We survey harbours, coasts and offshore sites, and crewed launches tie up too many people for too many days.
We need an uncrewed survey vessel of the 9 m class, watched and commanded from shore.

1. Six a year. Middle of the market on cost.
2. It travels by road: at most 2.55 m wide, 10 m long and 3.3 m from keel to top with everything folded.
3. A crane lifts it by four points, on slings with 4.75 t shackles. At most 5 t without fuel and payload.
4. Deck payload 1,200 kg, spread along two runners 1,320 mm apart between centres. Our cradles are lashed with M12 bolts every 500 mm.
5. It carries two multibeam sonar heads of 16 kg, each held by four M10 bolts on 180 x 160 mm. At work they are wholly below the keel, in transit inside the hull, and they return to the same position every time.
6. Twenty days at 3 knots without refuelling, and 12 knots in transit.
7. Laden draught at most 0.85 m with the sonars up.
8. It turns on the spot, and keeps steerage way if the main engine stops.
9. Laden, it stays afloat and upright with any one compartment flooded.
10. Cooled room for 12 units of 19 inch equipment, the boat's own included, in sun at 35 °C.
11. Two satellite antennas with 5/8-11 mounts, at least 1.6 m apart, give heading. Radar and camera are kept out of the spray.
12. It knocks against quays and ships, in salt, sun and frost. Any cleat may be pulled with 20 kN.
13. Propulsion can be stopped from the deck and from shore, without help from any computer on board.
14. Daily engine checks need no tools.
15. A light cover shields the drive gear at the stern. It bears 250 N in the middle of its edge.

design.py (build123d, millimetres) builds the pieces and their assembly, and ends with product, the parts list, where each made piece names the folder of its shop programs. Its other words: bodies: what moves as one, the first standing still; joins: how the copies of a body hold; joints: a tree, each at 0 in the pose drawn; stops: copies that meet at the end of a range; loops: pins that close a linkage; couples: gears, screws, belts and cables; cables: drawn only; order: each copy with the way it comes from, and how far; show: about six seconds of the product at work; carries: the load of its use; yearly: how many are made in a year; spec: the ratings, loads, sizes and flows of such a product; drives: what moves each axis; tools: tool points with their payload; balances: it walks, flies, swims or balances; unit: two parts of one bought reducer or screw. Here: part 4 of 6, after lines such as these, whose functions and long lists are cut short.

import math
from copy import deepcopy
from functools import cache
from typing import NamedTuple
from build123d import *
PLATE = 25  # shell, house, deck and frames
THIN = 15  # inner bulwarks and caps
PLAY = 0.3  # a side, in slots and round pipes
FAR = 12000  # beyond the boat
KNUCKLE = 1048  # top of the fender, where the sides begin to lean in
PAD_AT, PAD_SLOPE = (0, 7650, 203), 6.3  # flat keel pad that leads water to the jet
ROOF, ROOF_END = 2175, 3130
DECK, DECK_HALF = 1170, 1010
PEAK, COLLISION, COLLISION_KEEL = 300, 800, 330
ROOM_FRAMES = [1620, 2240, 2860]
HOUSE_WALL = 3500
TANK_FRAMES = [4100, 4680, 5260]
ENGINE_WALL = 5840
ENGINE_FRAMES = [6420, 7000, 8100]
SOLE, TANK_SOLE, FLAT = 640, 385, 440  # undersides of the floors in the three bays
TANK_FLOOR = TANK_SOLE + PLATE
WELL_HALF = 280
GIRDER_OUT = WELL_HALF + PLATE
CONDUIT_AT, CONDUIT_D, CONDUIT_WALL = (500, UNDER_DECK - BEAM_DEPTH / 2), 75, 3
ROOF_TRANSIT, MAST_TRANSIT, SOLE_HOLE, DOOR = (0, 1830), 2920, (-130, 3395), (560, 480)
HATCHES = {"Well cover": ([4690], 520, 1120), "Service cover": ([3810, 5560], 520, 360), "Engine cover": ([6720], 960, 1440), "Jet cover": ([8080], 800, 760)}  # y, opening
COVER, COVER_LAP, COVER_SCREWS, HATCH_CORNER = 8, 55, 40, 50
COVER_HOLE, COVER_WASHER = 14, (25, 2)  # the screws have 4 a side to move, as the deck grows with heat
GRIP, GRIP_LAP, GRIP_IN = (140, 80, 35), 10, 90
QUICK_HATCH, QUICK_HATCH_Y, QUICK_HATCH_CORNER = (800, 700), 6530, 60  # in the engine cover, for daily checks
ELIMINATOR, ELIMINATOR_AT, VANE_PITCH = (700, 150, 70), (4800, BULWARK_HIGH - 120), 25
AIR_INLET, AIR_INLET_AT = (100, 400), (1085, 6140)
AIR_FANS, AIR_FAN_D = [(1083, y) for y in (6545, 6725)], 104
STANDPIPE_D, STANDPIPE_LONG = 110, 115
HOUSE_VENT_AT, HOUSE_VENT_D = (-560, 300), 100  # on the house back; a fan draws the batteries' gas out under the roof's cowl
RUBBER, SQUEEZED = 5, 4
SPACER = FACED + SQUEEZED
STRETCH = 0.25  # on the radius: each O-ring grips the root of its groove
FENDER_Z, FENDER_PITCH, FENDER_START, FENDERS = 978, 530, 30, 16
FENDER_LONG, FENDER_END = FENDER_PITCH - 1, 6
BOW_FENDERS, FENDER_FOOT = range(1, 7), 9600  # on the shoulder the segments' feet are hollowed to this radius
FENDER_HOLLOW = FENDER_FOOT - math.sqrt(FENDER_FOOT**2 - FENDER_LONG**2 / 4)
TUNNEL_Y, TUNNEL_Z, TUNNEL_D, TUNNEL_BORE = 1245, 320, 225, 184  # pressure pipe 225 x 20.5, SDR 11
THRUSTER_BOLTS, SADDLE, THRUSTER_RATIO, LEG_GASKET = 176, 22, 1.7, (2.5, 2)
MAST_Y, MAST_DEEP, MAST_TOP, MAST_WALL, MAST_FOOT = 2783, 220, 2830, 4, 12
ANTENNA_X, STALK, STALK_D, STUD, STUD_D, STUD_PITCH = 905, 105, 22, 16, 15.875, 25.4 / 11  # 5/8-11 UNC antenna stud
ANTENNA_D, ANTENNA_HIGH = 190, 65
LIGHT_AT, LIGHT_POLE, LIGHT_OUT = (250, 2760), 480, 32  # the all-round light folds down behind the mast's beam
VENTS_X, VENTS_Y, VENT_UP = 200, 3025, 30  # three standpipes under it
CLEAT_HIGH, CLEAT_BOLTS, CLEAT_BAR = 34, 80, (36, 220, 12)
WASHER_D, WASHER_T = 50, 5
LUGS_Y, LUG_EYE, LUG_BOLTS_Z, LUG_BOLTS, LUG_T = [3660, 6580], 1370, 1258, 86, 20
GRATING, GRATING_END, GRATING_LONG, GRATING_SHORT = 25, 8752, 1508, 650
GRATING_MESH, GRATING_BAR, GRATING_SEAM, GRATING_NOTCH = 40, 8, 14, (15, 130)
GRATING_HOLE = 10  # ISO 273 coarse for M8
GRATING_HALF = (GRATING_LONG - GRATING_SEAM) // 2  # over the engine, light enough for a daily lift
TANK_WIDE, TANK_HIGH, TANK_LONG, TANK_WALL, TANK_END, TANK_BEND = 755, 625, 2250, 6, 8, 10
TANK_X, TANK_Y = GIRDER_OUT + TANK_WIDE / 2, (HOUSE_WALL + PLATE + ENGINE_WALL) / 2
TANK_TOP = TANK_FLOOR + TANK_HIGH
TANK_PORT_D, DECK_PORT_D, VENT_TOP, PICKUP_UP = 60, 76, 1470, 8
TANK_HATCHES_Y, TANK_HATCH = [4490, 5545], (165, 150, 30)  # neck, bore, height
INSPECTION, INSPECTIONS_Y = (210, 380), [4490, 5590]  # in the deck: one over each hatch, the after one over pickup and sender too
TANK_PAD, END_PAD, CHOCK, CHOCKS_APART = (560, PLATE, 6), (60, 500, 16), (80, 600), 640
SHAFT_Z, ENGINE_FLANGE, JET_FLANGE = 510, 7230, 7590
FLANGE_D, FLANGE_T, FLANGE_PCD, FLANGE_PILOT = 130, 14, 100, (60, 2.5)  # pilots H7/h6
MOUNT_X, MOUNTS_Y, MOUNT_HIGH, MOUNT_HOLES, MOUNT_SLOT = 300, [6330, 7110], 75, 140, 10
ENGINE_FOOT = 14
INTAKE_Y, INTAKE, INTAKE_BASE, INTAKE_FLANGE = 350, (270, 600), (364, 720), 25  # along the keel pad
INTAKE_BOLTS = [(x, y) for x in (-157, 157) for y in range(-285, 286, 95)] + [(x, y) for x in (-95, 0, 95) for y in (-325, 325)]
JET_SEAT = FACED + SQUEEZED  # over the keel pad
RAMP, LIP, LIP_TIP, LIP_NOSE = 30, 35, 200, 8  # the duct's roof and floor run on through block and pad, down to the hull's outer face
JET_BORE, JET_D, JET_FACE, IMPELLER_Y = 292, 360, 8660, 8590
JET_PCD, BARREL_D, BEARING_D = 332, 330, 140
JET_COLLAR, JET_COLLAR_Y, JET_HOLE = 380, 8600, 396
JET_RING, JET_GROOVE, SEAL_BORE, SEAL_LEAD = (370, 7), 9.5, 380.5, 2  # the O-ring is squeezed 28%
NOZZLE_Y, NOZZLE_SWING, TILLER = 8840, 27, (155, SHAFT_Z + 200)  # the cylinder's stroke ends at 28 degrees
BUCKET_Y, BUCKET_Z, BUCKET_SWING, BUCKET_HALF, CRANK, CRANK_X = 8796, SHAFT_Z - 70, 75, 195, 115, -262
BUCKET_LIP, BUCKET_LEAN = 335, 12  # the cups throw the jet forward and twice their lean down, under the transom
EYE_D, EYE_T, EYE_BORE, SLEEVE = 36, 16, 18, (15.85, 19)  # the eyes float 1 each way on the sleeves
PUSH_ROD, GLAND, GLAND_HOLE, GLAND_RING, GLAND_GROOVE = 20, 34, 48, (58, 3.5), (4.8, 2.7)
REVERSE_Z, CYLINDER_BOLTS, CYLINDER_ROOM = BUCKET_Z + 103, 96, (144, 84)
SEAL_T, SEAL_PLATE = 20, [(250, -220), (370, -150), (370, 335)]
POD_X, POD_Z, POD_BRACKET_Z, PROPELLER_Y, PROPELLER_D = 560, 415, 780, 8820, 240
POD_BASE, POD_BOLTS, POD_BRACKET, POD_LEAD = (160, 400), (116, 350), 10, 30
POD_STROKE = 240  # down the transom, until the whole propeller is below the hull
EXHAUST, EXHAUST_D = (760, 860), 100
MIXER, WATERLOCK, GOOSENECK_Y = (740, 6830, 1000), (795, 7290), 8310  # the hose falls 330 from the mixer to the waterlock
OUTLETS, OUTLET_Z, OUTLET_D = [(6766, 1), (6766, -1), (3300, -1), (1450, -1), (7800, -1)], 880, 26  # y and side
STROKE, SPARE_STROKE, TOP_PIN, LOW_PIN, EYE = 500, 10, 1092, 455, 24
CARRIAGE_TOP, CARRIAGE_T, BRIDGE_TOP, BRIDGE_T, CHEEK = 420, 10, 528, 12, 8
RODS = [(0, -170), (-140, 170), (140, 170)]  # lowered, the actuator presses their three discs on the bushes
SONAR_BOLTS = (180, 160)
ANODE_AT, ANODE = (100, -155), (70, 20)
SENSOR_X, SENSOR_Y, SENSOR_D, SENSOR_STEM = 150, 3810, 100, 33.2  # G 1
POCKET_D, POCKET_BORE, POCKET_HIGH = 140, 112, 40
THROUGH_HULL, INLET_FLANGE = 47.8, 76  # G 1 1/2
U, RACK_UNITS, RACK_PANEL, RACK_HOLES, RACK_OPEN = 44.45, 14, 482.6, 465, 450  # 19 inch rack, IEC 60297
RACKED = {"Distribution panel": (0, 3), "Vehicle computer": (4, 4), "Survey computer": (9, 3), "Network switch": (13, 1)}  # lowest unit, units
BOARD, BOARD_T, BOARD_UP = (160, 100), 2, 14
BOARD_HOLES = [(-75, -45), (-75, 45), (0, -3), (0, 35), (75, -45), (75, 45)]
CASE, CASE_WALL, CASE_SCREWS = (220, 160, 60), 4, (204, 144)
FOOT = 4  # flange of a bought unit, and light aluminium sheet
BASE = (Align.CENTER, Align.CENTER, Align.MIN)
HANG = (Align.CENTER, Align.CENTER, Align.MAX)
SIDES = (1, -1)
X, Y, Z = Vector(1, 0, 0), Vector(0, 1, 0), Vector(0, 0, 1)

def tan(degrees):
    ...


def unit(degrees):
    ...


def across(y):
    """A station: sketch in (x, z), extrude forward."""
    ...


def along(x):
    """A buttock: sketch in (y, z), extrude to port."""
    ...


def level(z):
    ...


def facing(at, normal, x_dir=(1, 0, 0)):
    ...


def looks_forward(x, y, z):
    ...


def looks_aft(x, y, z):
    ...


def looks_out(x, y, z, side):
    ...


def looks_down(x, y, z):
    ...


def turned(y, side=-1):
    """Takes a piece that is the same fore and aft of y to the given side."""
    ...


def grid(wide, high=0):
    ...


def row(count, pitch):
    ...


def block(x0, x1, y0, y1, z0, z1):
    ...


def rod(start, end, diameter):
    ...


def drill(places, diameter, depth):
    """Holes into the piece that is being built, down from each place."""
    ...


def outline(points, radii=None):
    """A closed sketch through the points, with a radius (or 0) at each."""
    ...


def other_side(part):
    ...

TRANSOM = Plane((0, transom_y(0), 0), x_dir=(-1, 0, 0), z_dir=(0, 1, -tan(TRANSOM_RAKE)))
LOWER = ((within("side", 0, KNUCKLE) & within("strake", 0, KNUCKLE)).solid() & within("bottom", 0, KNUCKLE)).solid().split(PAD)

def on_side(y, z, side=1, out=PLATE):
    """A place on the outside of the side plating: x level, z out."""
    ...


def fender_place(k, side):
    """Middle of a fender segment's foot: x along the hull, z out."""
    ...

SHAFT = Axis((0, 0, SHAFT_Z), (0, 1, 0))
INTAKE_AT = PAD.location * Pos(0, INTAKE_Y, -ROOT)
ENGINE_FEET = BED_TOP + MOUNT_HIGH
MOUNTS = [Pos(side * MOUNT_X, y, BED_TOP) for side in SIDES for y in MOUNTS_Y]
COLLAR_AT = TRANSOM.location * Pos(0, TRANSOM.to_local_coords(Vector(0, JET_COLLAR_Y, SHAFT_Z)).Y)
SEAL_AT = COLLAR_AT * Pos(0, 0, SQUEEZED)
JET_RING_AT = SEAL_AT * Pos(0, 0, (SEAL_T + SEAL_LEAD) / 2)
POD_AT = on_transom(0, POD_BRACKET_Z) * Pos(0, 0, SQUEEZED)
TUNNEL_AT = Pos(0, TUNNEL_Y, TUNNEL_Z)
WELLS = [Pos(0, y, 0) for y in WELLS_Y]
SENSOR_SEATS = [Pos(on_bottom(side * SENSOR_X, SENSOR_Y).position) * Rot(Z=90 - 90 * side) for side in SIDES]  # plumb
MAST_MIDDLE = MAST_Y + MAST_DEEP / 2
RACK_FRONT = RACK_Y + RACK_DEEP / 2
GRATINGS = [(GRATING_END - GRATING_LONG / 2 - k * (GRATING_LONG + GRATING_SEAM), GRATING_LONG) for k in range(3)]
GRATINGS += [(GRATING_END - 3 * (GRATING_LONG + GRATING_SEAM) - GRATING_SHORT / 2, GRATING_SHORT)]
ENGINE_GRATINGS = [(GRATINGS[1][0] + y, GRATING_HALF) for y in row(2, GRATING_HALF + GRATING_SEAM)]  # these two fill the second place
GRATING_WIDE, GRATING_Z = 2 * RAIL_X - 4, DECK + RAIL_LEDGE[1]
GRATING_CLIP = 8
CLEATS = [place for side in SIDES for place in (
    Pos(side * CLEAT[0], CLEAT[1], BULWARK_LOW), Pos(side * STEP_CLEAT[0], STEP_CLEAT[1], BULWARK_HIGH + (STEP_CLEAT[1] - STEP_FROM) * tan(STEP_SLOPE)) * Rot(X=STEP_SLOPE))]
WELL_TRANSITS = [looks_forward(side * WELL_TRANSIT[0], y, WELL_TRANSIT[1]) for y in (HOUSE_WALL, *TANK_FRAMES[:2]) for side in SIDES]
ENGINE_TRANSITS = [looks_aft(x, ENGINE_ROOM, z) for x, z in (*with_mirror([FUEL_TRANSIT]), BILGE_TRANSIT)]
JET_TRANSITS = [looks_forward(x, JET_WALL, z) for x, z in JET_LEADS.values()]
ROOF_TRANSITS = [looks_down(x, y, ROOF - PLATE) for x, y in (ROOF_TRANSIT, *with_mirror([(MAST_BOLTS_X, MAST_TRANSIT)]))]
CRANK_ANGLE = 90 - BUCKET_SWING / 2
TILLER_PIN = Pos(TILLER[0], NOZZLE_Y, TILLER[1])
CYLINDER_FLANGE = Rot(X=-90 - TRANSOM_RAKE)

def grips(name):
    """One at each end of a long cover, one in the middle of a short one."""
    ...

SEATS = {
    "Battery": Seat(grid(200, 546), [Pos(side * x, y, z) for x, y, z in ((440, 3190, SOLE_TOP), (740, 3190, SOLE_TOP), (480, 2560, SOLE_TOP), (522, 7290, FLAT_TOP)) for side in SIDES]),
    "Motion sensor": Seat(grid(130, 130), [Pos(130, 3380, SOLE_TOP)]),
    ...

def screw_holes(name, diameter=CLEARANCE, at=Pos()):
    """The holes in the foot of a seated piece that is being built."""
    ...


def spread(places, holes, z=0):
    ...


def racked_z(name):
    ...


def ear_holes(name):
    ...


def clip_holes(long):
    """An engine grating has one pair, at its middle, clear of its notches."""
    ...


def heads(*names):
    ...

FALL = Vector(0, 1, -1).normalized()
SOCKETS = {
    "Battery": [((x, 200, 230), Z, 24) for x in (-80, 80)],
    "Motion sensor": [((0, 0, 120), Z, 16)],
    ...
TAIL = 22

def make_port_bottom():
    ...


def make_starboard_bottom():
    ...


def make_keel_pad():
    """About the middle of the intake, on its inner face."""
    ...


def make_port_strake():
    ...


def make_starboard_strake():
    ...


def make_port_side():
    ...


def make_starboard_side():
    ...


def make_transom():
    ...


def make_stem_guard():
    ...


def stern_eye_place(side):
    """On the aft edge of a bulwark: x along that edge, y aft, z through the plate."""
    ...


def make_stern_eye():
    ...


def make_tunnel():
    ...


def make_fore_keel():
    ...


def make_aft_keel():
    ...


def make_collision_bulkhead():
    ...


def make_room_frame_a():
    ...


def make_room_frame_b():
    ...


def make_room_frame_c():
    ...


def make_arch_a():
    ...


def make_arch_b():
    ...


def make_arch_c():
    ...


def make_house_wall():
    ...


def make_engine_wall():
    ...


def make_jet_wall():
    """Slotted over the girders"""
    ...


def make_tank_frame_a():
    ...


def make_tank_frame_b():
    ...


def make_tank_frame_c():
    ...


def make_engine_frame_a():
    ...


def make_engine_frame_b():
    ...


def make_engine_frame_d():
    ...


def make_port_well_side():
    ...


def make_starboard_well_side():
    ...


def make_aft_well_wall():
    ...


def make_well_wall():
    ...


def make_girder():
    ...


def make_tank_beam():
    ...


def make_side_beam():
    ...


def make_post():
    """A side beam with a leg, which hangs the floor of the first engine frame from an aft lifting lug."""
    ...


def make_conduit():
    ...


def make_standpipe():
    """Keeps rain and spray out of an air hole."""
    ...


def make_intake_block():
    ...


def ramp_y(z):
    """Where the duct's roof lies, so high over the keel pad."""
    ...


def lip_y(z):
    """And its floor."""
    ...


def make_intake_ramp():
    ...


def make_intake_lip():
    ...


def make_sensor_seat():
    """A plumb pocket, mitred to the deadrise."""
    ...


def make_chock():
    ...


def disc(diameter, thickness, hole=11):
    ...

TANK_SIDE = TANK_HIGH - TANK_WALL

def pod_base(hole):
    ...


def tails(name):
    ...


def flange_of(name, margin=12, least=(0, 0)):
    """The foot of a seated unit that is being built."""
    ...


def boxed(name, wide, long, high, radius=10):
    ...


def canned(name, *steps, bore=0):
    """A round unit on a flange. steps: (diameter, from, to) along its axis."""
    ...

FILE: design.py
def make_sea_inlet():
    with BuildPart() as fitting:
        Cylinder(INLET_FLANGE / 2, 5, align=BASE)
        Cylinder(THROUGH_HULL / 2, PLATE + SQUEEZED + 30, align=HANG)
        Hole(19)
    return fitting.part


def make_power_pack():
    tank = boxed("Power pack", 190, 300, 130)
    with BuildPart() as pack:
        add(tank)
        add(rod((0, -60, 130), (0, -60, 180), 130))
        add(block(-75, 75, 40, 150, 130, 250))
    return pack.part


def make_echo_sounder():
    """About the underside of its pocket's cap. It goes in from outside, so that the sea presses it on its gasket."""
    with BuildPart() as sounder:
        add(rod((0, 0, -POCKET_HIGH - 12), (0, 0, -SQUEEZED), SENSOR_D))
        add(rod((0, 0, -SQUEEZED), (0, 0, PLATE + 35), SENSOR_STEM))
        tails("Echo sounder")
    return sounder.part


def make_sounder_nut():
    with BuildPart() as nut:
        Cylinder(40, 5, align=BASE)
        with BuildSketch():
            RegularPolygon(23, 6, major_radius=False)
        extrude(amount=20)
        Hole(SENSOR_STEM / 2)
    return nut.part


def make_exhaust_outlet():
    return canned("Exhaust outlet", (EXHAUST_D, -PLATE - 70, 40), bore=EXHAUST_D - 6)


NECK_TOP, NECK_THREAD = DECK + 40 - TANK_TOP, 18


def weld_on(top):
    """A boss with a spigot for the tank's lid, in the piece that is being built."""
    add(rod((0, 0, -TANK_WALL), (0, 0, top), TANK_PORT_D))
    Cylinder(TANK_PORT_D / 2 + 10, FOOT, align=BASE)


def make_tank_filler():
    with BuildPart() as neck:
        weld_on(NECK_TOP)
        Hole(25)
    return neck.part


def make_filler_cap():
    with BuildPart() as cap:
        with Locations((0, 0, NECK_TOP - NECK_THREAD)):
            Cylinder(TANK_PORT_D / 2 + 7, NECK_THREAD + 8, align=BASE)
            Cylinder(TANK_PORT_D / 2, NECK_THREAD, align=BASE, mode=Mode.SUBTRACT)
        fillet(cap.edges().sort_by(Axis.Z)[-1], 4)
    return cap.part


def make_tank_pickup():
    with BuildPart() as pickup:
        weld_on(66)
        Cylinder(8, TANK_SIDE - PICKUP_UP, align=HANG)
        tails("Tank pickup")
    return pickup.part


def make_tank_vent():
    head = VENT_TOP - TANK_TOP - 60
    with BuildPart() as vent:
        weld_on(NECK_TOP)
        add(rod((0, 0, NECK_TOP), (0, 0, head), 38))
        add(rod((0, 0, head), (0, 0, head + 60), TANK_PORT_D - 4))
        add(rod((0, 0, -TANK_WALL), (0, 0, head + 40), 32), mode=Mode.SUBTRACT)
        add(rod((-TANK_PORT_D, 0, head + 25), (TANK_PORT_D, 0, head + 25), 20), mode=Mode.SUBTRACT)
    return vent.part


def make_level_sender():
    with BuildPart() as sender:
        weld_on(30)
        Cylinder(6, TANK_HIGH - 30, align=HANG)
        tails("Level sender")
    return sender.part


HATCH_THREAD = 15


def make_tank_hatch():
    neck, bore, high = TANK_HATCH
    with BuildPart() as hatch:
        add(rod((0, 0, -TANK_WALL), (0, 0, high), neck))
        Cylinder(neck / 2 + 10, FOOT, align=BASE)
        Hole(bore / 2)
    return hatch.part


def make_hatch_lid():
    neck, _, high = TANK_HATCH
    with BuildPart() as lid:
        with Locations((0, 0, high - HATCH_THREAD)):
            Cylinder(neck / 2 + 7, HATCH_THREAD + 8, align=BASE)
            Cylinder(neck / 2, HATCH_THREAD, align=BASE, mode=Mode.SUBTRACT)
        fillet(lid.edges().sort_by(Axis.Z)[-1], 4)
        with Locations((0, 0, high + 8)):
            Box(neck - 40, 12, 16, align=BASE)  # grip
    return lid.part


def make_inspection_plate():
    """Its frame and its latched lid are drawn as one"""
    foot = flange_of("Inspection plate", least=(0, INSPECTION[1] + 50))
    with BuildPart() as plate:
        extrude(foot, FOOT)
        with BuildSketch():
            RectangleRounded(*(size - 2 for size in INSPECTION), 30)
        extrude(amount=-20)
        with BuildSketch(level(FOOT)):  # the lid's seam, and the recess of its handle
            RectangleRounded(*INSPECTION, 30)
            RectangleRounded(*(size - 4 for size in INSPECTION), 28, mode=Mode.SUBTRACT)
            SlotOverall(90, 30)
        extrude(amount=-2, mode=Mode.SUBTRACT)
    return plate.part


def make_quick_hatch():
    """Its frame and its hinged leaf are drawn as one"""
    wide, long = QUICK_HATCH
    with BuildPart() as hatch:
        for more, amount in ((25, 3), (-PLAY, -40), (5, 7)):  # flange, coaming, leaf
            with BuildSketch():
                RectangleRounded(wide + 2 * more, long + 2 * more, QUICK_HATCH_CORNER + more)
            extrude(amount=amount)
        with BuildSketch():
            RectangleRounded(wide - 12, long - 12, QUICK_HATCH_CORNER - 6)
        extrude(amount=-40, mode=Mode.SUBTRACT)
        with Locations(*[(x, long / 2 + 8) for x in row(2, wide / 2)]):
            Box(90, 28, 10, align=BASE)  # hinges
        with BuildSketch():
            with Locations(*[(x, 60 - long / 2) for x in row(2, wide / 2)]):
                SlotOverall(110, 26)  # handles of the dogs
        extrude(amount=10)
    return hatch.part


def make_anode():
    return disc(*ANODE)


def make_air_fan():
    return canned("Air fan", (116, 0, 170), bore=AIR_FAN_D)


def make_house_fan():
    """One slips over the middle standpipe, the other serves the radome."""
    return canned("House fan", (124, 0, 130), bore=STANDPIPE_D + 2 * PLAY)


def make_house_vent():
    """Air comes in at its lower end and climbs over a lip; its filter is left out"""
    foot = flange_of("House vent", least=(0, 220))
    with BuildPart() as vent:
        add(rounded(block(-80, 80, -110, 110, 0, 80), 12))
        add(block(-72, 72, -110, 106, FOOT, 74), mode=Mode.SUBTRACT)
        extrude(foot, FOOT)
        add(rod((0, 0, -PLATE), (0, 0, 35), HOUSE_VENT_D))
        add(rod((0, 0, -PLATE), (0, 0, 35), HOUSE_VENT_D - 4), mode=Mode.SUBTRACT)
    return vent.part


def make_mist_eliminator():
    """Its zigzag vanes throw the spray out of the air, and drain it to the deck."""
    foot, (wide, high, deep) = flange_of("Mist eliminator"), ELIMINATOR
    zigzag = [(-6, 0), (6, -deep / 3), (-6, -2 * deep / 3), (6, -deep)]
    vane = outline(zigzag + [(x + 2, z) for x, z in zigzag[::-1]])
    with BuildPart() as unit_:
        extrude(foot, FOOT)
        with BuildSketch():
            RectangleRounded(wide - 2, high - 2, 10)
        extrude(amount=-deep)
        Box(wide - 12, high - 12, 2 * deep, mode=Mode.SUBTRACT)
        with BuildSketch(Plane.XZ):
            with GridLocations(VANE_PITCH, 0, wide // VANE_PITCH - 1, 1):
                add(vane)
        extrude(amount=high / 2 - 3, both=True)
    return unit_.part


def make_damper():
    """Its blade is drawn open."""
    foot, (wide, long) = flange_of("Damper"), AIR_INLET
    with BuildPart() as damper:
        extrude(foot, FOOT)
        Box(wide + 8, long + 24, 100, align=BASE)
        Box(wide, long, 100, align=BASE, mode=Mode.SUBTRACT)
        add(block(-1, 1, -long / 2, long / 2, 6, 94))
        add(block(-wide / 2 - 4, wide / 2 + 4, long / 2 - 40, long / 2 + 12, 100, 140))  # motor and spring
        tails("Damper")
    return damper.part


def make_grip():
    wide, long, deep = GRIP
    with BuildPart() as grip:
        with BuildSketch():
            RectangleRounded(wide + 2 * GRIP_LAP, long + 2 * GRIP_LAP, 15 + GRIP_LAP)
        extrude(amount=3)
        with BuildSketch():
            RectangleRounded(wide, long, 15)
        extrude(amount=-deep)
        with BuildSketch(level(3)):
            RectangleRounded(wide - 6, long - 6, 12)
        extrude(amount=-deep, mode=Mode.SUBTRACT)
        add(rod((-wide / 2 + 2, 0, -3), (wide / 2 - 2, 0, -3), 10))
    return grip.part


def make_cleat():
    with BuildPart() as cleat:
        with BuildSketch(level(CLEAT_HIGH)):
            SlotOverall(200, 42, rotation=90)
        extrude(amount=-16)
        fillet(cleat.edges().group_by(Axis.Z)[-1], 6)
        with Locations(*grid(0, CLEAT_BOLTS)):
            Cylinder(14, CLEAT_HIGH - 10, align=BASE)
        with BuildSketch():
            RectangleRounded(50, 254, 11)
        extrude(amount=FOOT)
        with Locations(*spread([Pos(0, 0, CLEAT_HIGH)], grid(0, CLEAT_BOLTS))):
            CounterSinkHole(6.5, 13.45, CLEAT_HIGH, 90)
    return cleat.part


def lamp(name, wide, high, proud):
    """A lamp's oval housing; its lens is a piece of another colour."""
    seat = SEATS[name]
    with BuildPart() as housing:
        with BuildSketch():
            SlotOverall(2 * seat.holes[-1][0] + 22, high + 12)
        extrude(amount=FOOT)
        with BuildSketch():
            SlotOverall(wide, high)
        extrude(amount=proud)
        add(rod((0, 0, -PLATE), (0, 0, 0), 10))
        screw_holes(name)
    return housing.part


def lens(wide, high, start, proud):
    with BuildPart() as glass:
        with BuildSketch(level(start)):
            SlotOverall(wide, high)
        extrude(amount=proud)
        fillet(glass.edges().group_by(Axis.Z)[-1], proud * 0.8)
    return glass.part


def make_navigation_light():
    return lamp("Port light", 68, 44, 9)


def make_navigation_lens():
    return lens(62, 34, 9, 14)


KNUCKLE_HALF = 12


def make_light_base():
    """About the pole's pivot. The pole lies on one lug, and stands against the other."""
    foot, low, high = flange_of("Light base"), LIGHT_OUT - KNUCKLE_HALF, LIGHT_OUT + KNUCKLE_HALF
    with BuildPart() as base:
        extrude(foot, FOOT)
        for diameter, z0, z1 in ((10, -PLATE, high), (30, 0, low), (24, high, high + 6)):
            add(rod((0, 0, z0), (0, 0, z1), diameter))
        add(block(22, 40, -2 * KNUCKLE_HALF, -KNUCKLE_HALF, 0, high))
        add(block(-2 * KNUCKLE_HALF, -KNUCKLE_HALF, 22, 40, 0, high))
    return base.part


def make_light_pole():
    with BuildPart() as pole:
        with BuildSketch(level(LIGHT_OUT)):
            Circle(18)
            Rectangle(60, 2 * KNUCKLE_HALF, align=(Align.MIN, Align.CENTER))
            Circle(5.05, mode=Mode.SUBTRACT)
        extrude(amount=KNUCKLE_HALF, both=True)
        add(rod((60, 0, LIGHT_OUT), (LIGHT_POLE, 0, LIGHT_OUT), 20))
        add(rod((LIGHT_POLE - 20, 0, LIGHT_OUT), (LIGHT_POLE, 0, LIGHT_OUT), 50))
    return pole.part


def make_white_lens():
    with BuildPart() as glass:
        add(rod((LIGHT_POLE, 0, LIGHT_OUT), (LIGHT_POLE + 45, 0, LIGHT_OUT), 46))
        fillet(glass.edges().filter_by(GeomType.CIRCLE).sort_by(Axis.X)[-1], 8)
    return glass.part


def make_flood_light():
    return lamp("Flood light", 168, 58, 16)


def make_flood_lens():
    return lens(130, 42, 16, 12)


def make_door():
    """Its frame and its hinged leaf are drawn as one"""
    foot = flange_of("Door", 16)
    with BuildPart() as door:
        extrude(foot, FOOT)
        with BuildSketch():
            RectangleRounded(DOOR[0] + 30, DOOR[1] + 30, 60)
        extrude(amount=22)
        for x in row(2, 300):
            add(block(x - 45, x + 45, -205, -185, 22, 40))
    return door.part


def make_stop_button():
    """Its box and lid are drawn as one"""
    seat = SEATS["Stop button"]
    with BuildPart() as station:
        with BuildSketch():
            RectangleRounded(68, 68, 5)
        extrude(amount=53)
        for diameter, z0, z1 in ((29.5, 53, 73), (40, 73, 92), (10, -PLATE, 0)):
            add(rod((0, 0, z0), (0, 0, z1), diameter))
        with Locations(*spread([Pos(0, 0, 53)], seat.holes)):
            CounterBoreHole(2.25, 5, 53 - seat.foot, 53)
    return station.part


def make_skin_fitting():
    with BuildPart() as fitting:
        Cylinder(25, 5, align=BASE)
        Cylinder(OUTLET_D / 2, PLATE + 50, align=HANG)
        Hole(OUTLET_D / 2 - 3)
    return fitting.part


def make_fitting_nut():
    with BuildPart() as nut:
        with BuildSketch():
            RegularPolygon(18, 6, major_radius=False)
            Circle(OUTLET_D / 2, mode=Mode.SUBTRACT)
        extrude(amount=12)
    return nut.part


def make_antenna():
    """Its lead is moulded into the floor of its socket. The lead is drawn down the mast first, and hangs free while the antenna is screwed on."""
    rim = ANTENNA_D / 2
    with BuildPart() as antenna:
        with BuildSketch(Plane.XZ):
            with BuildLine():
                Polyline((0, ANTENNA_HIGH), (0, 0), (40, 0), (rim - 8, 18), (rim, 22), (rim, 30))
                TangentArc((0, ANTENNA_HIGH), (rim, 30), tangent=(1, 0))
            make_face()
        revolve(axis=Axis.Z)
        Cylinder(STUD_D / 2, STUD + 8, align=BASE, mode=Mode.SUBTRACT)
    return antenna.part


def grating(long, lug=None, recess=16):
    """A square mesh, whose cells are filled round the screws. lug: where it is notched to pass the heads of a lifting lug's bolts."""
    notches = [] if lug is None else [(x, lug) for x in row(2, GRATING_WIDE)]
    filled = [(*at, recess, recess) for at in clip_holes(long)] + [(*at, 2 * GRATING_NOTCH[0], GRATING_NOTCH[1]) for at in notches]
    cells = [(x, y) for x in row(GRATING_WIDE // GRATING_MESH, GRATING_MESH) for y in row(long // GRATING_MESH, GRATING_MESH)
             if all(abs(x - u) >= (wide + GRATING_MESH) / 2 or abs(y - v) >= (high + GRATING_MESH) / 2 for u, v, wide, high in filled)]
    with BuildPart() as panel:
        Box(GRATING_WIDE, long, GRATING, align=BASE)
        with Locations(*[(x, y, GRATING) for x, y in clip_holes(long)]):
            CounterBoreHole(GRATING_HOLE / 2, recess / 2, GRATING - GRATING_CLIP, GRATING)
        if notches:
            with Locations(*notches):
                Box(2 * GRATING_NOTCH[0], GRATING_NOTCH[1], GRATING, align=BASE, mode=Mode.SUBTRACT)
        with Locations(*cells):
            Box(GRATING_MESH - GRATING_BAR, GRATING_MESH - GRATING_BAR, GRATING, align=BASE, mode=Mode.SUBTRACT)
    return panel.part


def make_grating():
    return grating(GRATING_LONG)


def make_engine_grating():
    """Two lie over the quick hatch, the fore one turned end for end. They come off without a tool."""
    return grating(GRATING_HALF, LUGS_Y[1] - ENGINE_GRATINGS[1][0], recess=50)


def make_short_grating():
    return grating(GRATING_SHORT, LUGS_Y[0] - GRATINGS[-1][0])


RACKED_DEEP = 400


def racked(name):
    """A 19 inch unit, its panel on z = 0 and its case behind."""
    high = RACKED[name][1] * U - 0.8
    with BuildPart() as case:
        Box(RACK_PANEL, high, 3, align=BASE)
        Box(RACK_OPEN - 10, high - 2, RACKED_DEEP, align=HANG)
        drill(spread([Pos(0, 0, 3)], ear_holes(name)), 6.6, 3)
        tails(name)
    return case.part


def make_distribution_panel():
    return racked("Distribution panel")


def make_vehicle_computer():
    return racked("Vehicle computer")


def make_survey_computer():
    return racked("Survey computer")


def make_network_switch():
    return racked("Network switch")


def make_controller_case():
    foot = flange_of("Controller case", least=(0, CASE[1]))
    with BuildPart() as case:
        extrude(foot, FOOT)
        with BuildSketch():
            RectangleRounded(*CASE[:2], 8)
        extrude(amount=CASE[2])
        tails("Controller case")
        with BuildSketch(level(CASE_WALL)):
            Rectangle(CASE[0] - 2 * CASE_WALL, CASE[1] - 2 * CASE_WALL)
            with Locations(*grid(*CASE_SCREWS)):
                Circle(7, mode=Mode.SUBTRACT)
        extrude(amount=CASE[2], mode=Mode.SUBTRACT)
        with Locations(*BOARD_HOLES):
            Cylinder(3, BOARD_UP, align=BASE)
        drill(spread([Pos(0, 0, BOARD_UP)], BOARD_HOLES), 3, 9)
        drill(spread([Pos(0, 0, CASE[2])], grid(*CASE_SCREWS)), 4, 15)
        for at, way, _ in SOCKETS["Controller case"]:
            add(rod(Vector(at) - way * 9, Vector(at) + way * TAIL, 11), mode=Mode.SUBTRACT)
    return case.part


def make_controller_lid():
    with BuildPart() as lid:
        with BuildSketch(level(CASE[2])):
            RectangleRounded(*CASE[:2], 8)
            with Locations(*grid(*CASE_SCREWS)):
                Circle(2.25, mode=Mode.SUBTRACT)
        extrude(amount=CASE_WALL)
    return lid.part


# ---------------------------------------------------------------- bought: engine, jet, pods, thruster, actuators
def on_shaft(y0, y1, diameter, x=0, z=SHAFT_Z):
    return rod((x, y0, z), (x, y1, z), diameter)


def rounded(solid, radius):
    return solid.fillet(radius, solid.edges().group_by(SortBy.LENGTH)[-1])


def blades(count, hub, tip, chord, pitch, thickness):
    """The blades of a screw about z."""
    with BuildPart() as blade:
        with BuildSketch(Rot(X=pitch)):
            with Locations((tip * 0.3, 0)):
                Ellipse(tip * 0.42, chord / 2)
            Rectangle(hub, hub / 3, align=(Align.MIN, Align.CENTER))
        extrude(amount=thickness / 2, both=True)
        Cylinder(tip / 2, tip, mode=Mode.INTERSECT)
    return [Rot(Z=360 * k / count) * blade.part for k in range(count)]

CRANK_Z, GEARBOX_END = SHAFT_Z + 120, ENGINE_FLANGE - FLANGE_T - 6


def make_engine():
    front, back = MOUNTS_Y[0] - 130, MOUNTS_Y[1] - 210
    crest = Vector(MIXER) - FALL * (MIXER[1] - back + 120) / FALL.Y
    riser = [(320, crest.Y, 850), (400, crest.Y, 850), (400, crest.Y, crest.Z), tuple(crest), MIXER]
    with BuildPart() as engine:
        add(rounded(block(-165, 165, front, back, 480, 900), 20))  # block
        add(rounded(block(-140, 140, front + 60, back - 20, 300, 520), 35))  # sump
        add(rounded(block(-125, 125, front + 20, back - 20, 860, 1010), 30))  # head and cover
        add(on_shaft(front - 70, front, 190, z=CRANK_Z))  # pulley and belt guard
        add(rounded(block(-300, 300, front - 60, front + 10, 700, 900), 25))
        for side in SIDES:
            add(on_shaft(front - 10, front + 90, 140, side * 245, 800))  # 12 V and 24 V alternators
        add(on_shaft(back - 10, back + 90, 420, z=CRANK_Z))  # flywheel housing
        add(rounded(block(-135, 135, back + 70, GEARBOX_END, 400, 750), 30))  # gearbox
        add(on_shaft(front + 200, back - 230, 140, 215, 850))  # heat exchanger
        add(rod((150, back - 120, 850), (330, back - 120, 850), 180))  # turbocharger
        for start, end in zip(riser, riser[1:]):  # water-jacketed riser, and the mixer on its falling leg
            add(rod(start, end, 120))
        with Locations(*riser[1:-1]):
            Sphere(66)
        add(rod((150, front + 360, 635), (230, front + 360, 635), 110))  # sea water pump
        add(rod((-150, back + 60, 890), (150, back + 60, 890), 150))  # air filter
        add(on_shaft(back - 220, back, 100, -200, 660))  # starter
        add(rounded(block(-215, -150, front + 220, front + 440, 740, 890), 10))  # controller
        for y in MOUNTS_Y:
            add(block(-MOUNT_X - 34, MOUNT_X + 34, y - 35, y + 35, ENGINE_FEET, ENGINE_FEET + ENGINE_FOOT))
        tails("Engine")
        drill([mount * Pos(0, 0, MOUNT_HIGH + ENGINE_FOOT) for mount in MOUNTS], 17, ENGINE_FOOT)
        add(on_shaft(GEARBOX_END - 90, GEARBOX_END, 50.2), mode=Mode.SUBTRACT)
        add(on_shaft(GEARBOX_END - 90, GEARBOX_END - 60, 70), mode=Mode.SUBTRACT)
    return engine.part


def make_engine_flange():
    with BuildPart() as shaft:
        add(on_shaft(GEARBOX_END - 89.8, GEARBOX_END - 60.2, 69))
        add(on_shaft(GEARBOX_END - 70, ENGINE_FLANGE, 50))
        add(on_shaft(ENGINE_FLANGE - FLANGE_T, ENGINE_FLANGE, FLANGE_D))
        add(on_shaft(ENGINE_FLANGE - FLANGE_PILOT[1] - 0.5, ENGINE_FLANGE, FLANGE_PILOT[0] + 0.03), mode=Mode.SUBTRACT)
        drill(heads("Engine flange"), 10, 2 * FLANGE_T)
    return shaft.part


def make_engine_mount():
    """The engine's foot stands on a levelling nut. Slots let the engine slide aft onto the drive shaft's pilot."""
    with BuildPart() as mount:
        with BuildSketch():
            SlotCenterToCenter(MOUNT_HOLES, 56, rotation=90)
            Circle(36)
            with Locations(*grid(0, MOUNT_HOLES)):
                SlotCenterToCenter(MOUNT_SLOT, 11, rotation=90, mode=Mode.SUBTRACT)
        extrude(amount=5)
        Cone(35, 30, MOUNT_HIGH - 25, align=BASE)
        Cylinder(8, MOUNT_HIGH + ENGINE_FOOT + 22, align=BASE)
        with BuildSketch(level(MOUNT_HIGH)):
            RegularPolygon(15, 6, major_radius=False)
        extrude(amount=-15)
    return mount.part


def make_drive_shaft():
    with BuildPart() as shaft:
        add(on_shaft(ENGINE_FLANGE, JET_FLANGE, 64))
        for y, way in ((ENGINE_FLANGE, 1), (JET_FLANGE, -1)):
            add(on_shaft(y, y + way * FLANGE_T, FLANGE_D))
            add(on_shaft(y - way * FLANGE_PILOT[1], y, FLANGE_PILOT[0]))
            add(on_shaft(y + way * 75, y + way * 130, 120))  # flexible joint
        drill(heads("Engine flange", "Jet flange"), 11, FLANGE_T)
    return shaft.part


BARREL_FROM, BEARING_FROM, JET_SHAFT = 8330, JET_FLANGE + FLANGE_T + 6, 45
INTAKE_THREADS = spread([INTAKE_AT * looks_down(0, 0, JET_SEAT)], INTAKE_BOLTS)  # blind, so that they can't weep


def duct(wall_, z):
    """The intake's duct, from so high over the keel pad to the barrel, in line with ramp and lip."""
    toe, heel = ((INTAKE_AT * Pos(0, y, z)).position for y in (ramp_y(z) - wall_ / unit(RAMP)[1], lip_y(z) + wall_ / unit(LIP)[1]))
    top = SHAFT_Z + 115 + wall_
    crest = toe.Y + (top - toe.Z) / tan(RAMP + PAD_SLOPE)
    view = outline([(toe.Y, toe.Z), (heel.Y, heel.Z), (BARREL_FROM + 60, SHAFT_Z - 100 - wall_), (BARREL_FROM + 60, top), (crest, top)], [0, 0, 0, 0, 200 + wall_])
    with BuildPart() as ramp:
        with BuildSketch(Plane.YZ):
            add(view)
        extrude(amount=INTAKE[0] / 2 + wall_ - 1, both=True)
    return ramp.part


def make_jet_intake():
    outside, inside = duct(10, JET_SEAT + 1), duct(0, JET_SEAT - 1)
    with BuildPart() as jet:
        with BuildSketch(INTAKE_AT * Pos(0, 0, JET_SEAT)):
            RectangleRounded(*INTAKE_BASE, 20)
        extrude(amount=INTAKE_FLANGE)
        add(outside)
        add(on_shaft(BARREL_FROM, JET_FACE, BARREL_D))
        add(on_shaft(JET_FACE - 22, JET_FACE, JET_D))
        with BuildSketch(SEAL_AT * Pos(0, 0, SEAL_T)):
            Circle(JET_COLLAR / 2)
        extrude(amount=-SEAL_T - SPACER)
        with BuildSketch(JET_RING_AT):
            Circle(JET_COLLAR / 2 + 1)
            Circle(JET_RING[0] / 2 + STRETCH, mode=Mode.SUBTRACT)
        extrude(amount=JET_GROOVE / 2, both=True, mode=Mode.SUBTRACT)
        add(inside, mode=Mode.SUBTRACT)
        add(on_shaft(BARREL_FROM + 15, JET_FACE, JET_BORE), mode=Mode.SUBTRACT)
        add(on_shaft(BEARING_FROM, BEARING_FROM + 150, BEARING_D))  # thrust bearing
        add(on_shaft(BEARING_FROM, BARREL_FROM - 100, 90))  # seal and shaft tube
        add(block(-10, 10, BEARING_FROM + 50, BEARING_FROM + 150, SHAFT_Z - 255, SHAFT_Z) - inside)
        add(on_shaft(BEARING_FROM, BARREL_FROM, JET_SHAFT + 0.2), mode=Mode.SUBTRACT)
        add(on_shaft(BEARING_FROM + 50, BEARING_FROM + 80, 81), mode=Mode.SUBTRACT)
        tails("Jet intake")  # bonding stud
        drill(INTAKE_THREADS, 10, 21)
        drill(heads("Tailpipe"), 8, FLANGE_T + 20)
    return jet.part


def make_impeller():
    vanes = [looks_aft(0, IMPELLER_Y, SHAFT_Z) * blade for blade in blades(5, 110, JET_BORE - 1.5, 170, 32, 6)]
    with BuildPart() as rotor:
        add(on_shaft(JET_FLANGE, JET_FLANGE + FLANGE_T, FLANGE_D))
        add(on_shaft(JET_FLANGE, JET_FACE + 70, JET_SHAFT))
        add(on_shaft(BEARING_FROM + 50.2, BEARING_FROM + 79.8, 80))
        add(on_shaft(IMPELLER_Y - 60, JET_FACE - 4, 110))
        add(vanes)
        add(on_shaft(JET_FLANGE, JET_FLANGE + FLANGE_PILOT[1] + 0.5, FLANGE_PILOT[0] + 0.03), mode=Mode.SUBTRACT)
        drill(heads("Jet flange"), 10, 2 * FLANGE_T)
    return rotor.part


def spun(*points):
    """A shape of revolution about the jet's axis, from (radius, y)."""
    section = outline(points)
    with BuildPart() as shape:
        with BuildSketch(level(SHAFT_Z)):
            add(section)
        revolve(axis=SHAFT)
    return shape.part


THROAT, PIVOT, COLLAR = 85, 20, 112


def make_tailpipe():
    neck, end = NOZZLE_Y - 80, NOZZLE_Y + 14
    pipe = spun((JET_BORE / 2, JET_FACE), (JET_D / 2, JET_FACE), (JET_D / 2, JET_FACE + FLANGE_T), (JET_BORE / 2 + 4, JET_FACE + FLANGE_T),
                (THROAT, neck), (THROAT, end), (THROAT - 7, end), (THROAT - 7, neck - 3))
    hub = spun((0, JET_FACE + 72), (JET_SHAFT / 2 + 0.1, JET_FACE + 72), (JET_SHAFT / 2 + 0.1, JET_FACE), (55, JET_FACE), (34, JET_FACE + 80), (0, neck + 40))
    vane = outline([(30, JET_FACE + 2), (JET_BORE / 2 + 1, JET_FACE + 2), (THROAT + 22, JET_FACE + 60), (30, JET_FACE + 60)])
    with BuildPart() as tail:
        add([pipe, hub])
        for k in range(6):
            extrude((Pos(0, 0, SHAFT_Z) * Rot(Y=60 * k + 30) * vane).face(), 2.5, both=True)  # stator
        for side in SIDES:
            add(rod((0, NOZZLE_Y, SHAFT_Z + side * (THROAT - 4)), (0, NOZZLE_Y, SHAFT_Z + side * (COLLAR - 0.3)), 26))
            add(rod((0, NOZZLE_Y, SHAFT_Z + side * THROAT), (0, NOZZLE_Y, SHAFT_Z + side * (COLLAR + 24)), PIVOT))
            with BuildSketch(along(side * 160)):  # arm for the bucket
                with Locations((JET_FACE + 4, SHAFT_Z)):
                    Rectangle(30, 56, align=(Align.MIN, Align.CENTER))
                SlotCenterPoint(((JET_FACE + 34 + BUCKET_Y) / 2, (SHAFT_Z + BUCKET_Z) / 2), (BUCKET_Y, BUCKET_Z), 56)
            extrude(amount=side * (BUCKET_HALF - 160.3))
            add(rod((side * 170, BUCKET_Y, BUCKET_Z), (side * (BUCKET_HALF + 22), BUCKET_Y, BUCKET_Z), PIVOT))
        drill(heads("Tailpipe"), 9, FLANGE_T)
    return tail.part


def make_nozzle():
    y, top = NOZZLE_Y, TILLER[1] + EYE_T / 2
    cone = spun((COLLAR, y - 18), (COLLAR + 8, y - 18), (COLLAR + 8, y + 24), (THROAT + 2, y + 130), (THROAT - 5, y + 130), (COLLAR, y + 22))
    with BuildPart() as nozzle:
        add(cone)
        add(rod((0, y, SHAFT_Z + COLLAR), (0, y, top), 36))
        add(rod((0, y, SHAFT_Z - COLLAR), (0, y, SHAFT_Z - COLLAR - 24), 36))
        with BuildSketch(level(top)):  # tiller
            with Locations((TILLER[0] / 2, y)):
                SlotCenterToCenter(TILLER[0], EYE_D)
        extrude(amount=-EYE_T)
        add(rod((0, y, SHAFT_Z - COLLAR - 24), (0, y, SHAFT_Z + COLLAR + 25), PIVOT + 0.2), mode=Mode.SUBTRACT)
        add(rod((0, y, SHAFT_Z - COLLAR), (0, y, SHAFT_Z + COLLAR), 27), mode=Mode.SUBTRACT)
        drill([TILLER_PIN * Pos(0, 0, EYE_T / 2)], EYE_BORE, EYE_T)
    return nozzle.part


def make_bucket():
    """Drawn lowered, about its pivot: two straight cups that lean forward, hooded above and open below."""
    deep, low, high, wall_, cheek = 55, -140, 105, 6, 8
    pin, face = Vector(0, *unit(CRANK_ANGLE)) * CRANK, CRANK_X - EYE_T / 2
    foot, middles = Plane(Rot(X=BUCKET_LEAN)).offset(low), [(side * BUCKET_HALF / 2, BUCKET_LIP) for side in SIDES]
    arm = Rot(Z=BUCKET_LEAN) * outline([(0, -20), (BUCKET_LIP - 60, -30), (BUCKET_LIP - 6, low), (BUCKET_LIP + 20, low),
                                        (BUCKET_LIP + 20, high + wall_), (BUCKET_LIP - 6, high + wall_), (BUCKET_LIP - 60, 30), (0, 20)])
    with BuildPart() as bucket:
        with BuildSketch(foot):
            with Locations(*middles):
                Ellipse(BUCKET_HALF / 2 + 4, deep + wall_)
            with Locations((0, BUCKET_LIP)):
                Rectangle(3 * BUCKET_HALF, BUCKET_LIP, align=(Align.CENTER, Align.MAX), mode=Mode.SUBTRACT)
        extrude(amount=high + wall_ - low)
        with BuildSketch(foot):
            with Locations(*middles):
                Ellipse(BUCKET_HALF / 2 - 3, deep)
        extrude(amount=high - low, mode=Mode.SUBTRACT)
        for x in (BUCKET_HALF, -BUCKET_HALF - cheek):
            with BuildSketch(along(x)):
                add(arm)
            extrude(amount=cheek)
        add(rod((BUCKET_HALF, 0, 0), (BUCKET_HALF + 22, 0, 0), 44))
        add(rod((face + 2, 0, 0), (-BUCKET_HALF, 0, 0), 44))
        with BuildSketch(along(face)):  # crank
            SlotCenterPoint((pin.Y / 2, pin.Z / 2), (pin.Y, pin.Z), EYE_D)
        extrude(amount=EYE_T)
        add(rod((-BUCKET_HALF - 23, 0, 0), (BUCKET_HALF + 23, 0, 0), PIVOT + 0.2), mode=Mode.SUBTRACT)
        drill([looks_out(face, pin.Y, pin.Z, -1)], EYE_BORE, EYE_T)
    return bucket.part


CYLINDER_BORE, PISTON, ROD_REACH, ROD_OUT = 32, 20, 250, (52, 197)


def make_cylinder():
    """About the place where its axis meets the seal plate's inner face."""
    bottom, top = ROD_OUT[0] - ROD_REACH - PISTON, ROD_OUT[1] - ROD_REACH
    with BuildPart() as cylinder:
        add(rod((0, bottom - 14, 0), (0, 20, 0), 44))
        split(bisect_by=Plane(CYLINDER_FLANGE), keep=Keep.BOTTOM)
        with BuildSketch(CYLINDER_FLANGE):
            SlotCenterToCenter(CYLINDER_BOLTS, 28, rotation=90)
            Circle(GLAND_RING[0] / 2 + 9)
        extrude(amount=-26)
        with BuildSketch(CYLINDER_FLANGE):
            Circle(GLAND_RING[0] / 2 + GLAND_GROOVE[0])
            Circle(GLAND_RING[0] / 2 + STRETCH, mode=Mode.SUBTRACT)
        extrude(amount=-GLAND_GROOVE[1], mode=Mode.SUBTRACT)
        add(rod((0, -20, 0), (0, 20, 0), GLAND))
        tails("Cylinder")
        add(rod((0, bottom, 0), (0, top, 0), CYLINDER_BORE), mode=Mode.SUBTRACT)
        add(rod((0, top, 0), (0, 30, 0), PUSH_ROD + 0.1), mode=Mode.SUBTRACT)
        drill(spread([CYLINDER_FLANGE], grid(0, CYLINDER_BOLTS)), 10, 22)
    return cylinder.part


def make_push_rod():
    """About its eye, which is screwed in and locked by a nut, so that its length can be set by 6 each way."""
    with BuildPart() as bar:
        add(rod((0, -ROD_REACH, 0), (0, -EYE_D / 2, 0), PUSH_ROD))
        add(rod((0, -ROD_REACH - PISTON, 0), (0, -ROD_REACH, 0), CYLINDER_BORE - 0.1))
        add(block(-PUSH_ROD / 2, PUSH_ROD / 2, -EYE_D / 2 - 1, 0, -EYE_T / 2, EYE_T / 2))
        with BuildSketch(across(-EYE_D / 2 - 2)):
            RegularPolygon(12, 6, major_radius=False)
        extrude(amount=8)
        Cylinder(EYE_D / 2, EYE_T)
        drill([Pos(0, 0, EYE_T / 2)], EYE_BORE, EYE_T)
    return bar.part


POD_D, POD_NOSE, POD_END = 130, 8600, PROPELLER_Y - 36
STRUT, STRUT_OUT, STRUT_TOP, STRUT_HEAD = (32, 64), 112, POD_BASE[1] / 2 - 15, 30


def strut(low, high, more=0):
    """A length of the pod's strut, which runs up the transom; more is added all round."""
    with BuildPart() as bar:
        with BuildSketch(POD_AT * looks_aft(0, low, STRUT_OUT)):
            SlotOverall(STRUT[1] + 2 * more, STRUT[0] + 2 * more, rotation=90)
        extrude(amount=high - low)
    return bar.part


def make_pod_bracket():
    """The strut's guide, with its screw actuator inside."""
    half, base = POD_BASE[1] / 2, POD_AT * pod_base(11)
    ways = [strut(-half, STRUT_TOP, 0.1), strut(STRUT_TOP - STRUT_HEAD - POD_STROKE, STRUT_TOP, 8.1)]
    with BuildPart() as bracket:
        extrude(base, POD_BRACKET, TRANSOM.z_dir)
        add(POD_AT * rounded(block(-38, 38, -half, half, 0, STRUT_OUT + 52), 8))
        with Locations(POD_AT):
            Cylinder(POD_LEAD / 2 - 1, SQUEEZED + PLATE + 15, align=HANG)
        add(ways, mode=Mode.SUBTRACT)
    return bracket.part


def make_pod():
    """Drawn raised."""
    bars = [strut((POD_AT.inverse() * Pos(0, POD_NOSE + 70, POD_Z)).position.Y, STRUT_TOP), strut(STRUT_TOP - STRUT_HEAD, STRUT_TOP, 8)]
    with BuildPart() as pod:
        add(on_shaft(POD_NOSE, POD_END, POD_D, z=POD_Z))
        fillet(pod.edges().sort_by(Axis.Y)[0], 55)
        add(bars)
        add(on_shaft(POD_END - 80, POD_END, 20.1, z=POD_Z), mode=Mode.SUBTRACT)
        add(on_shaft(POD_END - 80, POD_END - 60, 41, z=POD_Z), mode=Mode.SUBTRACT)
    return pod.part


def propeller(count, hub, tip, chord, reach):
    """About z, with its shaft and thrust collar behind it."""
    vanes = blades(count, hub, tip, chord, 25, 4)
    with BuildPart() as screw_:
        Cylinder(hub / 2, 68)
        fillet(screw_.edges().sort_by(Axis.Z)[-1], hub / 3)
        add(vanes)
        Cylinder(10, reach + 70, align=HANG)
        add(rod((0, 0, -reach - 79.8), (0, 0, -reach - 60.2), 40))
    return screw_.part


def make_pod_propeller():
    return propeller(3, 70, PROPELLER_D, 100, PROPELLER_Y - POD_END)


THRUSTER_X, THRUSTER_TOP, TANG = 140, 420, 60


def make_thruster_leg():
    end = THRUSTER_X - 36
    with BuildPart() as leg:
        add(rod((-70, 0, 0), (end, 0, 0), 60))
        fillet(leg.edges().sort_by(Axis.X)[0], 25)
        with BuildSketch():
            SlotOverall(80, 36)
        extrude(amount=TUNNEL_BORE / 2)
        add(block(-end, end, -20, 20, TUNNEL_BORE / 2 - 22, TUNNEL_D))
        add(rod((-TUNNEL_D, 0, 0), (TUNNEL_D, 0, 0), TUNNEL_BORE - 2 * LEG_GASKET[1]), mode=Mode.INTERSECT)
        add(rod((-15, 0, 0), (end, 0, 0), 20.1), mode=Mode.SUBTRACT)
        add(rod((end - 80, 0, 0), (end - 60, 0, 0), 41), mode=Mode.SUBTRACT)
        drill([Pos(0, 0, TUNNEL_D / 2)], 20.1, TUNNEL_D / 2)
        add(rod((0, 0, 34), (0, 0, 46), 29), mode=Mode.SUBTRACT)
        drill([Pos(x, 0, TUNNEL_BORE / 2) for x in row(2, THRUSTER_BOLTS)], 10, LEG_GASKET[1] + 20)
    return leg.part


def make_thruster_pinion():
    with BuildPart() as shaft:
        add(rod((0, 0, 10.5), (0, 0, TANG + 14), 20))
        add(rod((0, 0, 34.2), (0, 0, 45.8), 28))
        add(block(-11, 11, -3.05, 3.05, TANG - 1, TANG + 15), mode=Mode.SUBTRACT)
    return shaft.part


def make_thruster_rotor():
    with BuildPart() as rotor:
        add(rod((0, 0, TANG + 15), (0, 0, THRUSTER_TOP - 40), 20))
        add(rod((0, 0, THRUSTER_TOP - 189.8), (0, 0, THRUSTER_TOP - 30.2), 79))
        add(block(-9, 9, -3, 3, TANG, TANG + 16))
    return rotor.part


def make_thruster_propeller():
    screw_ = propeller(6, 58, TUNNEL_BORE - 6, 62, 36)
    with BuildPart() as whole:
        add(screw_)
        Cylinder(10, THRUSTER_X + 12, align=HANG)
    return whole.part


def make_thruster_motor():
    seat = TUNNEL_D / 2 + SADDLE
    with BuildPart() as motor:
        add(block(-THRUSTER_BOLTS / 2 - 20, THRUSTER_BOLTS / 2 + 20, -55, 55, seat - 45, seat))
        add(rod((-TUNNEL_D, 0, 0), (TUNNEL_D, 0, 0), TUNNEL_D), mode=Mode.SUBTRACT)
        add(rod((0, 0, seat), (0, 0, seat + 80), 100))
        add(rod((0, 0, seat + 80), (0, 0, THRUSTER_TOP), 136))
        tails("Thruster motor")
        add(rod((0, 0, 0), (0, 0, THRUSTER_TOP - 30), 20.1), mode=Mode.SUBTRACT)
        add(rod((0, 0, THRUSTER_TOP - 190), (0, 0, THRUSTER_TOP - 30), 80), mode=Mode.SUBTRACT)
        drill([Pos(x, 0, seat) for x in row(2, THRUSTER_BOLTS)], 11, 30)
    return motor.part


ACTUATOR_FOOT, ACTUATOR_ROD = LOW_PIN + 35, 30


def make_actuator():
    gland, shoulder = ACTUATOR_FOOT + 20, TOP_PIN - 28
    with BuildPart() as case:
        add(rod((0, 0, ACTUATOR_FOOT), (0, 0, shoulder), 54))
        add(rod((72, 0, shoulder - 230), (72, 0, shoulder - 10), 70))  # motor
        add(rounded(block(-34, 112, -38, 38, shoulder - 70, shoulder), 8))  # gears
        add(block(-16, 16, -EYE / 2, EYE / 2, shoulder, TOP_PIN + 16))
        tails("Actuator")
        drill([looks_aft(0, EYE / 2, TOP_PIN)], 12.2, EYE)
        add(rod((0, 0, ACTUATOR_FOOT), (0, 0, gland), ACTUATOR_ROD + 0.1), mode=Mode.SUBTRACT)
        add(rod((0, 0, gland - SPARE_STROKE), (0, 0, gland + STROKE + 30), 42), mode=Mode.SUBTRACT)
    return case.part


def make_actuator_rod():
    nut = ACTUATOR_FOOT + 20 + STROKE
    with BuildPart() as bar:
        add(rod((0, 0, LOW_PIN + 26), (0, 0, nut), ACTUATOR_ROD))
        add(rod((0, 0, nut), (0, 0, nut + 30), 41.9))
        add(block(-15, 15, -EYE / 2, EYE / 2, LOW_PIN - 15, LOW_PIN + 27))
        drill([looks_aft(0, EYE / 2, LOW_PIN)], 12.2, EYE)
    return bar.part


def make_sonar():
    top = CARRIAGE_TOP - CARRIAGE_T
    with BuildPart() as sonar:
        add(rounded(block(-140, 140, -110, 110, top - 90, top), 12))
        add(rounded(block(-200, 200, -100, -10, top - 170, top - 70), 30))  # receiver, across
        add(rounded(block(-45, 45, -40, 150, top - 170, top - 70), 30))  # projector, along
        tails("Sonar")
        drill(spread([Pos(0, 0, top)], grid(*SONAR_BOLTS)), 10, 24)
    return sonar.part


# ---------------------------------------------------------------- buoyancy foam, poured into the closed voids
def poured(half):
    keel = make_fore_keel()
    with BuildPart() as foam:
        add([half, other_side(half)])
        add(keel, mode=Mode.SUBTRACT)
    return foam.part


def make_peak_foam():
    return poured((LOWER & block(0, FAR, PEAK, COLLISION, 0, KNUCKLE - PLATE)).solid())


def make_fore_foam():
    return poured((LOWER & block(0, FAR, ROOM_FRAMES[0] + PLATE, ROOM_FRAMES[1], 0, SOLE)).solid())


def make_aft_foam():
    return poured((LOWER & block(0, FAR, ROOM_FRAMES[1] + PLATE, ROOM_FRAMES[2], 0, SOLE)).solid())


# ---------------------------------------------------------------- assembly
def copies(piece, where):
    return [place * piece for place in where]


def seated(piece, name):
    return copies(piece, SEATS[name].places)


def paired(ys):
    """Places for a plate that is drawn to port from y = 0 aft, on both sides."""
    return [Pos(0, y, 0) * turned(PLATE / 2, side) for y in ys for side in SIDES]


def frame_pair(y):
    return [turned(y + PLATE / 2, side) for side in SIDES]


HALVES = [Rot(Z=0), Rot(Z=180)]
MAST_AT = Pos(0, MAST_MIDDLE, 0)
TANKS = [turned(TANK_Y, side) * Pos(TANK_X, TANK_Y, TANK_FLOOR) for side in SIDES]
STALKS = [Pos(side * ANTENNA_X, MAST_MIDDLE, MAST_TOP) for side in SIDES]
ANTENNAS = [stalk * Pos(0, 0, STALK) for stalk in STALKS]
FLAT_FENDERS = FENDERS - len(BOW_FENDERS)
FENDER_PLACES = [fender_place(k, side) for side in SIDES for k in range(FENDERS) if k not in BOW_FENDERS]
BOW_FENDER_PLACES = [fender_place(k, side) * Pos(0, 0, -FENDER_HOLLOW) for side in SIDES for k in BOW_FENDERS]
FENDER_ENDS = [FENDER_PLACES[k] * HALVES[flip] * Pos(FENDER_LONG / 2, 0, 0) for k, flip in ((0, 1), (FLAT_FENDERS - 1, 0), (FLAT_FENDERS, 0), (-1, 1))]
OUTLET_PLACES = [on_side(y, OUTLET_Z, side) for y, side in OUTLETS]
ROD_PLACES = spread(WELLS, RODS, CARRIAGE_TOP)
RACKED_AT = {name: looks_aft(0, RACK_FRONT, racked_z(name)) for name in RACKED}
INSERTS = [head * Pos(0, 0, -COVER - COVER_WASHER[1]) for head in heads(*HATCHES)]
GRIPS = [(f"{name}-{k}", at) for name in HATCHES for k, place in enumerate(SEATS[name].places, 1) for at in spread([place], grips(name), COVER)]
TRANSITS = WELL_TRANSITS + ENGINE_TRANSITS + ROOF_TRANSITS + JET_TRANSITS
STANDPIPES = [Pos(x, y, DECK) for x, y in AIR_FANS] + [Pos(side * VENTS_X, VENTS_Y, ROOF + VENT_UP - STANDPIPE_LONG) for side in (*SIDES, 0)]
TANK_LIDS = [Pos(side * TANK_X, TANK_Y, TANK_TOP - TANK_WALL / 2) * Rot(Y=90 - 90 * side) for side in SIDES]
CHOCK_SPOTS = [(side * TANK_X + x, TANK_FLOOR + CHOCK[1] / 2) for side in SIDES for x in row(2, CHOCKS_APART)]
CHOCKS = [at for x, z in CHOCK_SPOTS for at in (looks_aft(x, HOUSE_WALL + PLATE, z), looks_forward(x, ENGINE_WALL, z))]
END_PADS = [looks(x, TANK_Y + way * (TANK_LONG / 2 - TANK_WALL), z) for x, z in CHOCK_SPOTS for looks, way in ((looks_forward, -1), (looks_aft, 1))]
TANK_PADS = [at for side in SIDES for y in TANK_FRAMES for at in (
    Pos(side * TANK_X, y + PLATE / 2, TANK_TOP), facing((side * (GIRDER_OUT + TANK_WIDE), y + PLATE / 2, TANK_FLOOR + TANK_HIGH / 2), X * side, Z))]
DOUBLERS = [at * Pos(0, 0, -THIN - PLATE / 2) * Rot(Y=180 * (at.position.X < 0)) for at in CLEATS]
SEA_INLET_AT = SEATS["Seacock"].places[0] * looks_down(0, 0, -PLATE - SQUEEZED)
WASHED, SPACED = ("Seal plate", "Pod", "Bed", "Platform"), ("Seal plate", "Pod")
MAST_WASHERS = spread(heads("Mast"), [(0, 0)], -WASHER_T)

if __name__ == "__main__":
    assembly = Compound(children=[
        Pos() * make_fore_keel(),  # Fore keel-1
        Pos() * make_aft_keel(),  # Aft keel-1
        INTAKE_AT * make_keel_pad(),  # Keel pad-1
        Pos() * make_stem_guard(),  # Stem guard-1
        Pos() * make_port_bottom(),  # Port bottom-1
        Pos() * make_starboard_bottom(),  # Starboard bottom-1
        Pos() * make_port_strake(),  # Port strake-1
        Pos() * make_starboard_strake(),  # Starboard strake-1
        Pos() * make_port_side(),  # Port side-1
        Pos() * make_starboard_side(),  # Starboard side-1
        COLLAR_AT * make_transom(),  # Transom-1
        TUNNEL_AT * make_tunnel(),  # Tunnel-1
        Pos() * make_collision_bulkhead(),  # Collision bulkhead-1
        Pos() * make_room_frame_a(),  # Room frame A-1
        Pos() * make_room_frame_b(),  # Room frame B-1
        Pos() * make_room_frame_c(),  # Room frame C-1
        Pos() * make_arch_a(),  # Arch A-1
        Pos() * make_arch_b(),  # Arch B-1
        Pos() * make_arch_c(),  # Arch C-1
        Pos() * make_house_wall(),  # House wall-1
        Pos() * make_engine_wall(),  # Engine wall-1
        Pos() * make_jet_wall(),  # Jet wall-1
        *copies(make_tank_frame_a(), frame_pair(TANK_FRAMES[0])),  # Tank frame A
        *copies(make_tank_frame_b(), frame_pair(TANK_FRAMES[1])),  # Tank frame B
        *copies(make_tank_frame_c(), frame_pair(TANK_FRAMES[2])),  # Tank frame C
        *copies(make_engine_frame_a(), frame_pair(ENGINE_FRAMES[0])),  # Engine frame A
        *copies(make_engine_frame_b(), frame_pair(ENGINE_FRAMES[1])),  # Engine frame B
        *copies(make_engine_frame_d(), frame_pair(ENGINE_FRAMES[2])),  # Engine frame D
        Pos() * make_port_well_side(),  # Port well side-1
        Pos() * make_starboard_well_side(),  # Starboard well side-1
        *copies(make_well_wall(), [Pos(0, y, 0) for y in TANK_FRAMES[:2]]),  # Well wall
        Pos(0, TANK_FRAMES[2], 0) * make_aft_well_wall(),  # Aft well wall-1
        *copies(make_girder(), [Pos(), Pos(-WELL_HALF - GIRDER_OUT, 0, 0)]),  # Girder
        *copies(make_tank_beam(), paired(TANK_FRAMES)),  # Tank beam
        *copies(make_side_beam(), paired(ENGINE_FRAMES[1:])),  # Side beam
        *copies(make_post(), paired(ENGINE_FRAMES[:1])),  # Post
        *copies(make_conduit(), [Pos(side * CONDUIT_AT[0], 0, CONDUIT_AT[1]) for side in SIDES]),  # Conduit
        *copies(make_standpipe(), STANDPIPES),  # Standpipe
        *copies(make_chock(), CHOCKS),  # Chock
        *copies(make_stern_eye(), [stern_eye_place(side) for side in SIDES]),  # Stern eye
        INTAKE_AT * make_intake_block(),  # Intake block-1
        INTAKE_AT * make_intake_ramp(),  # Intake ramp-1
        INTAKE_AT * make_intake_lip(),  # Intake lip-1
        *copies(make_sensor_seat(), SENSOR_SEATS),  # Sensor seat
